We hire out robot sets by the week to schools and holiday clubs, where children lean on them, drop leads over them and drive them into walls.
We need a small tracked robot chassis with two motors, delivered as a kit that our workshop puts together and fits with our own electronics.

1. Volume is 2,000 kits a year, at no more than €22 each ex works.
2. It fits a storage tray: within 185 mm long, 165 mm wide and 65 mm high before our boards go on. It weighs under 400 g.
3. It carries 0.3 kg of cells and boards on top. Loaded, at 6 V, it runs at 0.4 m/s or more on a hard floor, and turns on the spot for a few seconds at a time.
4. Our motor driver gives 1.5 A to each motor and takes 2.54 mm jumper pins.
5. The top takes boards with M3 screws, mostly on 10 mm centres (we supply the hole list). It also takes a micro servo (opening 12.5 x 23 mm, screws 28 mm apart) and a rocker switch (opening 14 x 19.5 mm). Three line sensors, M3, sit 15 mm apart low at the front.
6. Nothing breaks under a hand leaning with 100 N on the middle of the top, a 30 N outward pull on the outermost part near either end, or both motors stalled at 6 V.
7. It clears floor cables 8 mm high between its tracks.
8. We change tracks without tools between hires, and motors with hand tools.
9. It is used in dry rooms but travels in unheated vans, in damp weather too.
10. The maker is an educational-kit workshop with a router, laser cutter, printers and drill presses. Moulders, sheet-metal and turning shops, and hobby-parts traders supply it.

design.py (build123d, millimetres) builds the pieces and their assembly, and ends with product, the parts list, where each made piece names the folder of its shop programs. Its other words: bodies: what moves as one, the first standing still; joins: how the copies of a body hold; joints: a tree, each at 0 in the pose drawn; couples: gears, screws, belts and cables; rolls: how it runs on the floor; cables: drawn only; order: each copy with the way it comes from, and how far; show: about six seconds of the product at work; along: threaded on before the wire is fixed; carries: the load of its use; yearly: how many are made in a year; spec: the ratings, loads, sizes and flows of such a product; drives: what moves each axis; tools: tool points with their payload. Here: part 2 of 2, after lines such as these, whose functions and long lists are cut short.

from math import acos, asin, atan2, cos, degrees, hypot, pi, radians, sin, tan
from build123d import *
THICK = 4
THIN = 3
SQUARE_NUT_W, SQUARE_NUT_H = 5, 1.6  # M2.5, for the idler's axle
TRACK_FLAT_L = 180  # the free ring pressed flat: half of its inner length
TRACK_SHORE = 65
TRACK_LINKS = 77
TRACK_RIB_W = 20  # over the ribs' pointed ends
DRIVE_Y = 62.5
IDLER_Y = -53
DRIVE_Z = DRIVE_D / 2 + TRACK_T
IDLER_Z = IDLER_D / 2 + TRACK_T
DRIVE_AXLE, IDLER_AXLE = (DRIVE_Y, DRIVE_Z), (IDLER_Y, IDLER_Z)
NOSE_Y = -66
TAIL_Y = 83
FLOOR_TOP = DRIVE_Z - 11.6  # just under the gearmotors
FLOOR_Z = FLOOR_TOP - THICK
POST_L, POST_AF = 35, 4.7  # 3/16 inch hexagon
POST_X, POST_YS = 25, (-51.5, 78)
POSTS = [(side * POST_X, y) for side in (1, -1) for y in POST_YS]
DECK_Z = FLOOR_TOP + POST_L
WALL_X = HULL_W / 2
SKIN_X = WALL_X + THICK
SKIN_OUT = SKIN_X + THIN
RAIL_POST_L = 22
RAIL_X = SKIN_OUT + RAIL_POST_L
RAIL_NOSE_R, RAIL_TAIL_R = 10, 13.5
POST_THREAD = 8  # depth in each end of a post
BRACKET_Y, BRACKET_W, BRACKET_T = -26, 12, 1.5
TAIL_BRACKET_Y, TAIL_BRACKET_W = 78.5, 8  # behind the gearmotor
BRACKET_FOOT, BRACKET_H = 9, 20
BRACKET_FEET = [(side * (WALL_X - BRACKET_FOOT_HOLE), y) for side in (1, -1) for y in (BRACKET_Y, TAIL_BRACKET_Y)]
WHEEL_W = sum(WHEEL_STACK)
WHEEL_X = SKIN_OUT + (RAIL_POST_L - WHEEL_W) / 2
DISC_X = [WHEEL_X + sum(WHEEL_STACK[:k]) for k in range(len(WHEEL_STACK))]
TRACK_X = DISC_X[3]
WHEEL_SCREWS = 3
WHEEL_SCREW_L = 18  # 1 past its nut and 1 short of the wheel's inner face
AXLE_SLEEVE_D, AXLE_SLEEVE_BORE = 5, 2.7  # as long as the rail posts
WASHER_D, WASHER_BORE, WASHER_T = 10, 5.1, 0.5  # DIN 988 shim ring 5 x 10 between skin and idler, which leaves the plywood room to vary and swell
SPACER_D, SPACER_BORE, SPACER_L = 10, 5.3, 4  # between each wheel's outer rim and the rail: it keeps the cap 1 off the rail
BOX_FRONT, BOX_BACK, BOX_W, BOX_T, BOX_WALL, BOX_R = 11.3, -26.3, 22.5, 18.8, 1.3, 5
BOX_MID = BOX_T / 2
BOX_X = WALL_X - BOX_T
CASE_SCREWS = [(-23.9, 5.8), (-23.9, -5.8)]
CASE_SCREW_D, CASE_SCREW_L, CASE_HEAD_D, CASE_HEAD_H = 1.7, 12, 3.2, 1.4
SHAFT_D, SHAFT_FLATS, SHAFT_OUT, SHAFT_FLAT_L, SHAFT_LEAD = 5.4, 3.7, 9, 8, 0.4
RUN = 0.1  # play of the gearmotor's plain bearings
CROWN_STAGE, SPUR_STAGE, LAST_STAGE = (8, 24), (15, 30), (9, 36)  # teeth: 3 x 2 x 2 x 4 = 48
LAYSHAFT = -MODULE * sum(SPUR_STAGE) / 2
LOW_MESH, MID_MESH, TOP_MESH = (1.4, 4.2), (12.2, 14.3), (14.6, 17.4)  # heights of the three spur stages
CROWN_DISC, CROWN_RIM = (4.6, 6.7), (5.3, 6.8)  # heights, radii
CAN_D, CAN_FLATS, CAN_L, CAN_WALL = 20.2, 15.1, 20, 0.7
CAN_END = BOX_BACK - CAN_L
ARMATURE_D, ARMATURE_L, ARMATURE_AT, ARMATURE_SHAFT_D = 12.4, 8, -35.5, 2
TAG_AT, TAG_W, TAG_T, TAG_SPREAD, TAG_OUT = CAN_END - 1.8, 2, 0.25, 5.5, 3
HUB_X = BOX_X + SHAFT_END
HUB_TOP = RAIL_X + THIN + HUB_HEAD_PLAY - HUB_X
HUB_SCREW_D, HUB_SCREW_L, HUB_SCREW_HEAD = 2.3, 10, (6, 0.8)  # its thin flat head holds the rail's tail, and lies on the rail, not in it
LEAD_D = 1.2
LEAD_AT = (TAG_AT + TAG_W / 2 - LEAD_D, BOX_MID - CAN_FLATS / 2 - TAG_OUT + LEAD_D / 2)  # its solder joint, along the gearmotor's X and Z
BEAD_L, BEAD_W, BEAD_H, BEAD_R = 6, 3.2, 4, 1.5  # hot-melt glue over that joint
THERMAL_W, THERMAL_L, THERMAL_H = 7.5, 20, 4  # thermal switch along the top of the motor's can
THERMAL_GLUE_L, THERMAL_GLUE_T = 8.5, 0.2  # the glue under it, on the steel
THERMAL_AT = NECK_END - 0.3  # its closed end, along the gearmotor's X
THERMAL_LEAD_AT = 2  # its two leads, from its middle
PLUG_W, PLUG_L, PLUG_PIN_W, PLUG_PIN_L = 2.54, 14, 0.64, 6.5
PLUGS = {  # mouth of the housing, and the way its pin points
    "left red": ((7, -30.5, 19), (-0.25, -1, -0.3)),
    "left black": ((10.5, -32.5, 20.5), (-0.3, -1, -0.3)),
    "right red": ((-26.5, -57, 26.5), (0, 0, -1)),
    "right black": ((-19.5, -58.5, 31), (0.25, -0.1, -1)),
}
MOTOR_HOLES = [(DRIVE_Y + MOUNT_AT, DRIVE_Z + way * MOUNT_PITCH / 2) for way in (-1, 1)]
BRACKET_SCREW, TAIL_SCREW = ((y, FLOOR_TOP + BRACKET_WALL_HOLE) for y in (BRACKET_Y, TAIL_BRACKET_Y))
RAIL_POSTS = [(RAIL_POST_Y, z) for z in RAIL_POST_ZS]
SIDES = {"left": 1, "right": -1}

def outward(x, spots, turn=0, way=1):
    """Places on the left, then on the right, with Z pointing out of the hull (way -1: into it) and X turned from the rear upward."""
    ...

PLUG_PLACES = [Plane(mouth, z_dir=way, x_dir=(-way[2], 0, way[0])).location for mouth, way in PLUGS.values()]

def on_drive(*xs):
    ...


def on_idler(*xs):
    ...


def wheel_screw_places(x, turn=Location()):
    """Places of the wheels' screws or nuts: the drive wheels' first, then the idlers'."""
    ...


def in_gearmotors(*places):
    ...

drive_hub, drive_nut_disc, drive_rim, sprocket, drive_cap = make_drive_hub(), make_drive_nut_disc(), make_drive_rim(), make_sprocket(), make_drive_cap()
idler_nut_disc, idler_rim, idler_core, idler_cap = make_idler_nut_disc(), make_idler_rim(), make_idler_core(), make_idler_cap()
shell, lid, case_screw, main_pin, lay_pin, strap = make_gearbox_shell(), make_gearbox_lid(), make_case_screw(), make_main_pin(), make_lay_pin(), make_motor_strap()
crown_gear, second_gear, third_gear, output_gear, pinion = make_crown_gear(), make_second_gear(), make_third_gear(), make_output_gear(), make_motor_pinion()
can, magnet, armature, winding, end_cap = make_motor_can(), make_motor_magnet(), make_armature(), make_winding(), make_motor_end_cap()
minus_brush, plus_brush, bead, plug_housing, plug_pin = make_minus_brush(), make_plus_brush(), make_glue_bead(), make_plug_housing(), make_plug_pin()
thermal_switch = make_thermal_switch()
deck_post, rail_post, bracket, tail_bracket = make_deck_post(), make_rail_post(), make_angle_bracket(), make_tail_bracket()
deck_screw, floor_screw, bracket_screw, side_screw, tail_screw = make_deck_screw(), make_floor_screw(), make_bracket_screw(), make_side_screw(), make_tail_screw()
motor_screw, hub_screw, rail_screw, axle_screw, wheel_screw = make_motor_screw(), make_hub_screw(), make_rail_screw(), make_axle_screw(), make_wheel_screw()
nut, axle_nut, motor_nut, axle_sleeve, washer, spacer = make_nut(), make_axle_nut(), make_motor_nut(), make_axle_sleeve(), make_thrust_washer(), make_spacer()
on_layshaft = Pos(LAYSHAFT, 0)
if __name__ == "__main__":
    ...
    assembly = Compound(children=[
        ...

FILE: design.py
        *[place * drive_nut_disc for place in on_drive(DISC_X[0])],  # Drive nut disc
        *[place * drive_rim for place in on_drive(DISC_X[1], DISC_X[4])],  # Drive rim
        *[place * sprocket for place in on_drive(DISC_X[2], DISC_X[3])],  # Sprocket
        *[place * drive_cap for place in on_drive(DISC_X[5])],  # Drive cap
        *[place * spacer for place in on_drive(DISC_X[5])],  # Hub spacer
        *[place * hub_screw for place in on_drive(HUB_X + HUB_TOP)],  # Hub screw
        *[place * idler_nut_disc for place in on_idler(DISC_X[0])],  # Idler nut disc
        *[place * idler_rim for place in on_idler(DISC_X[1], DISC_X[4])],  # Idler rim
        *[place * idler_core for place in on_idler(DISC_X[2], DISC_X[3])],  # Idler core
        *[place * idler_cap for place in on_idler(DISC_X[5])],  # Idler cap
        *[place * wheel_screw for place in wheel_screw_places(WHEEL_X + WHEEL_W)],  # Wheel screw
        *[place * nut for place in wheel_screw_places(DISC_X[1], Rot(X=180))],  # Wheel nut
        *[place * axle_nut for place in outward(SKIN_X, [IDLER_AXLE], way=-1)],  # Axle nut
        *[place * axle_sleeve for place in on_idler(SKIN_OUT)],  # Axle sleeve
        *[place * washer for place in on_idler(SKIN_OUT)],  # Thrust washer
        *[place * spacer for place in on_idler(RAIL_X - SPACER_L)],  # Idler spacer
        *[place * axle_screw for place in on_idler(RAIL_X + THIN)],  # Axle screw
        *[place * rail_post for place in outward(SKIN_OUT, RAIL_POSTS)],  # Rail post
        *[place * side_screw for place in outward(WALL_X, RAIL_POSTS, way=-1)],  # Side screw
        *[place * rail_screw for place in outward(RAIL_X + THIN, RAIL_POSTS)],  # Rail screw
        *[Location((x, y, FLOOR_TOP)) * deck_post for x, y in POSTS],  # Deck post
        *[Location((x, y, FLOOR_Z), (180, 0, 0)) * floor_screw for x, y in POSTS],  # Floor screw
        *[Location((x, y, DECK_Z + THICK)) * deck_screw for x, y in POSTS],  # Deck screw
        *[Location((side * WALL_X, BRACKET_Y, FLOOR_TOP), (0, 0, 90 - side * 90)) * bracket for side in SIDES.values()],  # Angle bracket
        *[Location((side * WALL_X, TAIL_BRACKET_Y, FLOOR_TOP), (0, 0, 90 - side * 90)) * tail_bracket for side in SIDES.values()],  # Tail bracket
        *[Location((x, y, FLOOR_Z), (180, 0, 0)) * bracket_screw for x, y in BRACKET_FEET],  # Bracket screw
        *[Location((x, y, FLOOR_TOP + BRACKET_T), (0, 0, 90)) * nut for x, y in BRACKET_FEET],  # Bracket nut
        *[place * side_screw for place in outward(SKIN_OUT, [BRACKET_SCREW])],  # Side screw
        *[place * tail_screw for place in outward(SKIN_OUT, [TAIL_SCREW])],  # Tail screw
        *[place * nut for place in outward(WALL_X - BRACKET_T, [BRACKET_SCREW, TAIL_SCREW], way=-1)],  # Bracket nut
        *[place * motor_screw for place in outward(SKIN_X, MOTOR_HOLES)],  # Motor screw
        *[place * motor_nut for place in outward(BOX_X, MOTOR_HOLES, way=-1)],  # Motor nut
        *[place * shell for place in in_gearmotors()],  # Gearbox shell
        *[place * lid for place in in_gearmotors()],  # Gearbox lid
        *[place * case_screw for place in in_gearmotors(*(Pos(x, y, BOX_T - CASE_HEAD_H - RUN) for x, y in CASE_SCREWS))],  # Case screw
        *[place * main_pin for place in in_gearmotors()],  # Main pin
        *[place * lay_pin for place in in_gearmotors(on_layshaft)],  # Lay pin
        *[place * crown_gear for place in in_gearmotors(on_layshaft)],  # Crown gear
        *[place * second_gear for place in in_gearmotors()],  # Second gear
        *[place * third_gear for place in in_gearmotors(on_layshaft)],  # Third gear
        *[place * output_gear for place in on_drive(BOX_X)],  # Output gear
        *[place * pinion for place in in_gearmotors()],  # Motor pinion
        *[place * can for place in in_gearmotors()],  # Motor can
        *[place * magnet for place in in_gearmotors(Location(), Pos(Z=BOX_T) * Rot(X=180))],  # Motor magnet
        *[place * armature for place in in_gearmotors()],  # Armature
        *[place * winding for place in in_gearmotors()],  # Winding
        *[place * minus_brush for place in in_gearmotors()],  # Minus brush
        *[place * plus_brush for place in in_gearmotors()],  # Plus brush
        *[place * end_cap for place in in_gearmotors()],  # Motor end cap
        *[place * strap for place in in_gearmotors()],  # Motor strap
        *[place * bead for place in in_gearmotors(*(Pos(Y=way * (TAG_SPREAD + TAG_T / 2)) for way in (1, -1)))],  # Glue bead
        *[Location((side * (BOX_X + BOX_MID), DRIVE_Y + THERMAL_AT, DRIVE_Z)) * thermal_switch for side in SIDES.values()],  # Thermal switch
        *[place * plug_housing for place in PLUG_PLACES],  # Plug housing
        *[place * plug_pin for place in PLUG_PLACES],  # Plug pin
    ])


# ---------------------------------------------------------------- product

GEARMOTOR = "TT gear motor with 1:48 gearbox, 3-6 V, 200 rpm at 6 V, shaft on one side"
STALL = 0.08  # N m at its shaft
JUMPER = "2.54 mm jumper pin plug, 3 A, crimped on its lead"
FIXED_PARTS = {"Gearbox shell": 1, "Gearbox lid": 1, "Case screw": 2, "Main pin": 1, "Lay pin": 1, "Motor can": 1, "Motor magnet": 2,
               "Minus brush": 1, "Plus brush": 1, "Motor end cap": 1, "Motor strap": 1}
MOVING_PARTS = ("Output gear", "Third gear", "Second gear", "Crown gear", "Motor pinion", "Armature", "Winding")


def copies(name, side, each=1, skip=0):
    """The copies of a piece on one side: the left ones are numbered first."""
    first = skip + each * list(SIDES).index(side)
    return [f"{name}-{first + k + 1}" for k in range(each)]


def copy(name, side, which=0, each=1):
    return copies(name, side, each)[which]


def both(name, each=1, skip=0):
    return [c for side in SIDES for c in copies(name, side, each, skip)]


def plywood(name):
    return {"folder": name.lower().replace(" ", "_"), "material": "plywood", "finish": "plywood"}


def steel(name):
    return {"bought": name, "finish": "zinc steel"}


def motor_part(material, finish, grams, **more):
    return {"bought": GEARMOTOR, "material": material, "finish": finish, "grams": grams, **more}


def brass_post(length, grams):
    ends = [(0, POST_THREAD), (length, length - POST_THREAD)]
    return {"bought": f"hexagon standoff M2.5 x {length}, female-female, {POST_AF} across flats, brass", "material": "brass", "finish": "brass", "grams": grams,
            "threads": [{"male": False, "d": 2.5, "pitch": 0.45, "from": [0, 0, a], "to": [0, 0, b]} for a, b in ends]}


def bought_angle(width, grams):
    return {"bought": f"model angle bracket {BRACKET_H} x {BRACKET_FOOT} x {width}, {BRACKET_T} thick, zinc-plated steel", "material": "zinc steel", "finish": "zinc steel", "grams": grams}


def side_bodies(side):
    return {
        f"{side} drive wheel": [*copies("Output gear", side), *copies("Drive hub", side), *copies("Drive nut disc", side), *copies("Drive rim", side, 2),
                                *copies("Sprocket", side, 2), *copies("Drive cap", side), *copies("Hub spacer", side), *copies("Hub screw", side),
                                *copies("Wheel screw", side, WHEEL_SCREWS), *copies("Wheel nut", side, WHEEL_SCREWS)],
        f"{side} idler wheel": [*copies("Idler nut disc", side), *copies("Idler rim", side, 2), *copies("Idler core", side, 2), *copies("Idler cap", side),
                                *copies("Wheel screw", side, WHEEL_SCREWS, 2 * WHEEL_SCREWS), *copies("Wheel nut", side, WHEEL_SCREWS, 2 * WHEEL_SCREWS)],
        f"{side} third gear": copies("Third gear", side),
        f"{side} second gear": copies("Second gear", side),
        f"{side} crown gear": copies("Crown gear", side),
        f"{side} rotor": [copy(name, side) for name in ("Armature", "Winding", "Motor pinion")],
    }


def side_joints(side):
    """Wheels turn about +x, so that a positive turn drives forward on both sides."""
    s = SIDES[side]
    hinge = lambda name, body, at, axis=(1, 0, 0): {"name": f"{side} {name}", "type": "hinge", "on": "hull", "moves": f"{side} {body}", "at": list(at), "axis": list(axis)}
    in_box = lambda along, height: (s * (BOX_X + height), DRIVE_Y + along, DRIVE_Z)
    return [
        hinge("drive", "drive wheel", (s * TRACK_X, *DRIVE_AXLE)),
        hinge("idler", "idler wheel", (s * TRACK_X, *IDLER_AXLE)),
        hinge("third", "third gear", in_box(LAYSHAFT, MID_MESH[1])),
        hinge("second", "second gear", in_box(0, BOX_MID)),
        hinge("crown", "crown gear", in_box(LAYSHAFT, CROWN_DISC[0])),
        hinge("motor", "rotor", in_box(ARMATURE_AT, BOX_MID), (0, s, 0)),
    ]


def side_couples(side):
    mesh = lambda follows, drive, stage, a, b: {"follows": f"{side} {follows}", "drive": f"{side} {drive}", "ratio": -stage[1] / stage[0], "between": [copy(a, side), copy(b, side)]}
    return [
        *({"follows": f"{side} idler", "drive": f"{side} drive", "between": [copy("Idler rim", side, 0, 2), disc], "belt": copy("Track", side)}
          for disc in (*copies("Sprocket", side, 2), copy("Drive rim", side, 0, 2))),
        mesh("third", "drive", LAST_STAGE, "Third gear", "Output gear"),
        mesh("second", "third", SPUR_STAGE, "Second gear", "Third gear"),
        mesh("crown", "second", SPUR_STAGE, "Crown gear", "Second gear"),
        mesh("motor", "crown", CROWN_STAGE, "Motor pinion", "Crown gear"),
    ]


def wheel_group(name, side, discs, skip):
    """The nut disc lies on the bench, which keeps the nuts in its pockets. The first rim is glued over them, the other discs are stacked on it,
    and the screws are run in through the cap. They are drawn tight once hub or sleeve has lined up the bores."""
    out = [SIDES[side], 0, 0]
    return {"group": name, "steps": [
        {"put": discs[:1]},
        {"put": copies("Wheel nut", side, WHEEL_SCREWS, skip), "from": out, "travel": 10},
        *({"put": [disc], "from": out, "travel": 10} for disc in discs[1:]),
        {"put": copies("Wheel screw", side, WHEEL_SCREWS, skip), "from": out, "travel": 25},
    ]}


def side_steps(side):
    out, back = [SIDES[side], 0, 0], [-SIDES[side], 0, 0]
    put = lambda names, way=out, travel=30: {"put": names, "from": way, "travel": travel}
    gearmotor = [c for name, each in FIXED_PARTS.items() for c in copies(name, side, each)] + [copy(name, side) for name in MOVING_PARTS]
    drive = wheel_group(f"{side} drive stack", side, [copy("Drive nut disc", side), copy("Drive rim", side, 0, 2), *copies("Sprocket", side, 2),
                                                      copy("Drive rim", side, 1, 2), copy("Drive cap", side)], 0)
    idler = wheel_group(f"{side} idler stack", side, [copy("Idler nut disc", side), copy("Idler rim", side, 0, 2), *copies("Idler core", side, 2),
                                                      copy("Idler rim", side, 1, 2), copy("Idler cap", side)], 2 * WHEEL_SCREWS)
    return [
        {"group": f"{side} side", "steps": [
            {"put": [f"{side.title()} wall-1"]},
            put(copies("Axle nut", side), out, 10),
            put([f"{side.title()} skin-1"]),
            put(copies("Rail post", side, 2)),
            put(copies("Side screw", side, 2), back),
        ]},
        put([f"@{side} side"], out, 45),
        put(copies("Side screw", side, skip=4)),
        put(copies("Tail screw", side)),
        put(copies("Bracket nut", side, 2, 4), back, 10),
        put(copies("Drive hub", side), back, 35),
        {"group": f"{side} gearmotor", "steps": [{"put": gearmotor}, {"put": copies("Glue bead", side, 2), "in_place": "poured"},
                                                     put(copies("Thermal switch", side), [0, 0, 1], 10)]},
        {"put": [f"@{side} gearmotor"], "path": [[-SIDES[side] * (SHAFT_OUT + 1), 0, 0], [0, 0, 40]]},
        put(copies("Motor screw", side, 2), out, 35),
        put(copies("Motor nut", side, 2), back, 10),
        drive,
        put([f"@{side} drive stack"]),
        put(copies("Hub spacer", side)),
        idler,
        # The axle screw stands in the rail, and all that turns on it is threaded onto it there
        {"group": f"{side} rail", "steps": [
            {"put": copies("Rail", side)},
            put(copies("Axle screw", side), out, 40),
            put(copies("Axle sleeve", side), back, 35),
            put(copies("Idler spacer", side), back, 35),
            put([f"@{side} idler stack"], back, 35),
            put(copies("Thrust washer", side), back, 15),
        ]},
        # The rail's tail goes over the hub's journal and the axle screw into its nut: these two place the rail, and the posts' screws then clamp it
        put([f"@{side} rail"], out, 40),
        put(copies("Rail screw", side, 2)),
        put(copies("Hub screw", side), out, 15),
        # The rail lies inside the loop, so the track goes on and comes off with every screw tight
        {"put": copies("Track", side), "in_place": "opened"},
    ]


def cable(colour, *points):
    return {"d": LEAD_D, "finish": f"{colour} plastic", "through": [["hull", list(at), list(heading)] for at, heading in points]}


def from_tag(side, upper):
    """A lead's first two points: a motor's upper or lower solder tag, and the end of the glue over it."""
    x, z = SIDES[side] * (BOX_X + LEAD_AT[1]), DRIVE_Z + (1 if upper else -1) * (TAG_SPREAD + TAG_T / 2)
    return [((x, DRIVE_Y + y, z), (0, -1, 0)) for y in (LEAD_AT[0], CAN_END - BEAD_L)]


def at_switch(side, way):
    """Where a lead meets the thermal switch, on its inner (way -1) or its outer half."""
    return (SIDES[side] * (BOX_X + BOX_MID + way * THERMAL_LEAD_AT), DRIVE_Y + THERMAL_AT - THERMAL_L, DRIVE_Z + CAN_D / 2 + THERMAL_GLUE_T + THERMAL_H / 2)


def switch_lead(side, colour):
    """From a motor's upper solder tag, in a half turn, back into its thermal switch."""
    s = SIDES[side]
    return cable(colour, *from_tag(side, True), ((s * 24.6, 0, 36), (s * 0.77, 0, 0.64)), (at_switch(side, -1), (0, 1, 0)))


def lead(name, upper, *bends):
    """From a motor's lower solder tag, or for the upper one from its thermal switch, through the bends, into the back of its plug."""
    side, colour = name.split()
    mouth, way = PLUGS[name]
    back = Vector(mouth) - Vector(way).normalized() * (PLUG_L - PLUG_W)
    start = [(at_switch(side, 1), (0, -1, 0))] if upper else from_tag(side, False)
    return cable(colour, *start, *bends, (tuple(back), way))


product = {
    "name": "Wooden tracked robot chassis",
    "yearly": 2000,
    "pieces": {
        **{name: plywood(name) for name in ("Floor", "Deck", "Left wall", "Right wall", "Left skin", "Right skin", "Rail", "Drive nut disc", "Drive rim", "Sprocket", "Drive cap",
                                            "Idler nut disc", "Idler rim", "Idler core", "Idler cap")},
        "Drive hub": {"folder": "drive_hub", "material": "acetal (POM)", "finish": "black plastic"},
        "Track": {"bought": f"model tank track {TRACK_FLAT_L} x {TRACK_RIB_W}, endless rubber belt of {TRACK_LINKS} links, {TRACK_SHORE} Shore A",
                  "material": "rubber NR", "finish": "black rubber", "grams": 11},
        "Deck post": brass_post(POST_L, 5),
        "Rail post": brass_post(RAIL_POST_L, 2.9),
        "Axle sleeve": {"bought": f"round spacer M2.5 x {RAIL_POST_L}, outside {AXLE_SLEEVE_D}, brass", "material": "brass", "finish": "brass", "grams": 2.6},
        **{name: {"bought": f"round spacer M5 x {SPACER_L}, outside {SPACER_D}, nylon", "material": "nylon", "finish": "black plastic", "grams": 0.26}
           for name in ("Idler spacer", "Hub spacer")},
        "Thrust washer": {"bought": f"shim ring {AXLE_SLEEVE_D} x {WASHER_D} x {WASHER_T}, steel, DIN 988", "material": "steel strip, cold rolled", "finish": "steel", "grams": 0.23},
        "Angle bracket": bought_angle(BRACKET_W, 3.6),
        "Tail bracket": bought_angle(TAIL_BRACKET_W, 2.3),
        "Deck screw": steel("ISO7045 M2.5x8"),
        "Floor screw": steel("ISO7045 M2.5x8"),
        "Motor screw": steel("ISO7045 M3x30"),
        "Side screw": steel("ISO7045 M2.5x12"),
        "Bracket screw": steel("ISO7045 M2.5x8"),
        "Tail screw": steel("ISO10642 M2.5x12"),
        "Rail screw": steel("ISO4762 M2.5x8"),
        "Axle screw": steel("ISO4762 M2.5x35"),
        "Wheel screw": steel(f"ISO10642 M2.5x{WHEEL_SCREW_L}"),
        "Hub screw": {**steel(f"wafer head self-tapping screw {HUB_SCREW_D} x {HUB_SCREW_L}, head {HUB_SCREW_HEAD[0]}, cross recess"), "material": "zinc steel", "grams": 0.4,
                      "threads": [{"male": True, "d": HUB_SCREW_D, "pitch": -0.8, "from": [0, 0, 0], "to": [0, 0, -HUB_SCREW_L]}]},
        "Motor nut": steel("ISO10511 M3"),
        "Wheel nut": steel("ISO4032 M2.5"),
        "Bracket nut": steel("ISO4032 M2.5"),
        "Axle nut": {**steel("square nut M2.5, DIN 562"), "material": "zinc steel", "grams": 0.25,
                     "threads": [{"male": False, "d": 2.5, "pitch": 0.45, "from": [0, 0, 0], "to": [0, 0, SQUARE_NUT_H]}]},
        "Gearbox shell": motor_part("abs", "yellow plastic", 3.1),
        "Gearbox lid": motor_part("abs", "yellow plastic", 3.1),
        "Case screw": motor_part("zinc steel", "zinc steel", 0.3),
        "Main pin": motor_part("steel", "steel", 0.4),
        "Lay pin": motor_part("steel", "steel", 0.4),
        "Crown gear": motor_part("acetal", "white plastic", 0.7),
        "Second gear": motor_part("acetal", "white plastic", 1.2),
        "Third gear": motor_part("acetal", "white plastic", 0.6),
        "Output gear": motor_part("acetal", "white plastic", 1.2),
        "Motor pinion": motor_part("acetal", "white plastic", 0.1),
        "Motor can": motor_part("zinc steel", "zinc steel", 6),
        "Motor magnet": motor_part("ferrite", "dark grey plastic", 2),
        "Armature": motor_part("steel", "steel", 4),
        "Winding": motor_part("copper", "copper", 2.5),
        "Minus brush": motor_part("phosphor bronze", "copper", 0.07),
        "Plus brush": motor_part("phosphor bronze", "copper", 0.07),
        "Motor end cap": motor_part("nylon", "black plastic", 1),
        "Motor strap": motor_part("pc", "clear", 0.4, flexible=True),
        "Glue bead": {"bought": "hot-melt glue, EVA resin", "material": "EVA resin", "finish": "clear", "grams": 0.06},
        "Thermal switch": {"bought": "thermal switch KSD9700, plastic case, normally closed, opens at 50 C, self-resetting", "material": "nylon", "finish": "black plastic", "grams": 1.2},
        "Plug housing": {"bought": JUMPER, "material": "nylon", "finish": "black plastic", "grams": 0.1},
        "Plug pin": {"bought": JUMPER, "material": "brass", "finish": "tin", "grams": 0.06},
    },
    "bodies": {"hull": ["Floor-1"], **side_bodies("left"), **side_bodies("right")},
    "joins": [join for side in SIDES for join in (
        *([copy(f"{wheel} nut disc", side), copy(f"{wheel} rim", side, 0, 2), "glue"] for wheel in ("Drive", "Idler")),
        *([bead, copy("Motor end cap", side), "glue"] for bead in copies("Glue bead", side, 2)),
        [copy("Thermal switch", side), copy("Motor can", side), "glue"],
    )],
    "joints": side_joints("left") + side_joints("right"),
    "couples": side_couples("left") + side_couples("right"),
    # Peak is the stall torque at 6 V, rated a quarter of it, and the speed is without load.
    # Running straight asks about 0.01 N m. A turn on the spot with the full payload asks about 0.06 for its few seconds, and wants the full 6 V.
    "drives": [{"joint": f"{side} drive", "by": [copy("Motor can", side), copy("Armature", side)], "rated": STALL / 4, "peak": STALL, "speed": 1200, "brake": False} for side in SIDES],
    "tools": [{"on": "Deck-1", "at": [0, (NOSE_Y + TAIL_Y) / 2, DECK_Z + THICK], "payload_kg": 0.3}],
    "rolls": {"along": [0, -1, 0], "wheels": [[f"{side} drive", copy("Drive rim", side, 0, 2)] for side in SIDES]},
    # Supply: the kit is sold without electrics. One rail, 5 to 7.2 V and 2 A with both motors stalled, comes from the buyer's protected cells
    # through his 2 A fuse, his rocker switch (the stop; it fits the deck's side window) and his dual H-bridge of 1.5 A a channel, set to 6 V at most.
    # Left motor, 0.16 A free and 1 A stalled: channel A, by plugs 1 and 2 and the left red and black leads (26 AWG, 2.2 A).
    # Right motor, the same: channel B, by plugs 3 and 4 and the right red and black leads. There is no brake, encoder, sensor or fan.
    # A self-resetting thermal switch on each motor's can, in the lead from its upper tag, opens at 50 C.
    "cables": [
        switch_lead("left", "black"),
        switch_lead("right", "red"),
        lead("left red", False, ((24, -3, 20), (0.4, -1, 0)), ((31.5, -25, 20.5), (0.3, -1, 0)), ((32.5, -31, 20.5), (0, -1, 0)), ((26.5, -36.5, 21.5), (-1, 0.2, 0.2)),
             ((16, -29.5, 26.5), (-0.7, 0.6, 0.5)), ((11, -14, 34.5), (0, 1, 0)), ((11, -9, 29), (0, 0, -1))),
        lead("left black", True, ((30, -18, 37), (0.4, -1, 0)), ((35.5, -35, 37), (0.2, -1, 0)), ((35, -40.5, 31.5), (-0.3, 0, -1)),
             ((31, -35.5, 26.5), (-0.6, 0.8, 0)), ((21, -23, 30), (-0.5, 0.8, 0.4)), ((16.5, -15.5, 36), (-0.2, 1, 0)), ((16, -10.5, 30.5), (0, 0, -1))),
        lead("right red", True, ((-37.8, -20, 46), (0, -1, 0.25)), ((-37.5, -34, 48.5), (-0.2, -1, 0)), ((-31, -52.5, 47), (0.6, -0.7, -0.3))),
        lead("right black", False, ((-23, -3, 26), (-0.3, -1, 0.7)), ((-24, -22, 42), (0.1, -1, 0.5)), ((-19, -45, 48), (0, -1, 0.2)), ((-21, -52, 49.3), (-0.4, -1, 0))),
    ],
    "order": [
        {"put": ["Floor-1"]},
        {"put": both("Angle bracket") + both("Tail bracket"), "from": [0, 0, 1], "travel": 20},
        {"put": both("Bracket screw", 2), "from": [0, 0, -1], "travel": 10},
        {"put": both("Bracket nut", 2), "from": [0, 0, 1], "travel": 6},
        *side_steps("left"),
        *side_steps("right"),
        {"put": both("Deck post", 2), "from": [0, 0, 1], "travel": 40},
        {"put": both("Floor screw", 2), "from": [0, 0, -1], "travel": 10},
        *({"put": [f"Plug housing-{k}", f"Plug pin-{k}"], "from": [0, 0, 1], "travel": 40} for k in range(1, len(PLUGS) + 1)),
        {"put": ["Deck-1"], "from": [0, 0, 1], "travel": 20},
        {"put": both("Deck screw", 2), "from": [0, 0, 1], "travel": 15},
    ],
    "show": [
        {"move": {"roll": 250}, "seconds": 2},
        {"move": {"roll": -120}, "seconds": 2.5},
        {"move": {"roll": 0}, "seconds": 1.5},
    ],
    "carries": [{"on": ["Deck-1"], "newtons": 3}],
    "spec": {
        "size": [170, 145, 55],
        "grams": 332,
        "volts": 6,
        "loads": [  # a hand on the deck, a knock on a rail's nose and on its tail, and both motors stalled
            {"on": "Deck-1", "newtons": 100, "way": [0, 0, -1], "at": [0, sum(POST_YS) / 2, DECK_Z + THICK]},
            {"on": "Rail-1", "newtons": 30, "way": [1, 0, 0], "at": [RAIL_X, IDLER_Y - RAIL_NOSE_R / 2, IDLER_Z]},
            {"on": "Rail-1", "newtons": 30, "way": [1, 0, 0], "at": [RAIL_X, DRIVE_Y + RAIL_TAIL_R / 2, DRIVE_Z]},
            *({"joint": f"{side} drive", "newton_metres": STALL} for side in SIDES),
        ],
    },
}
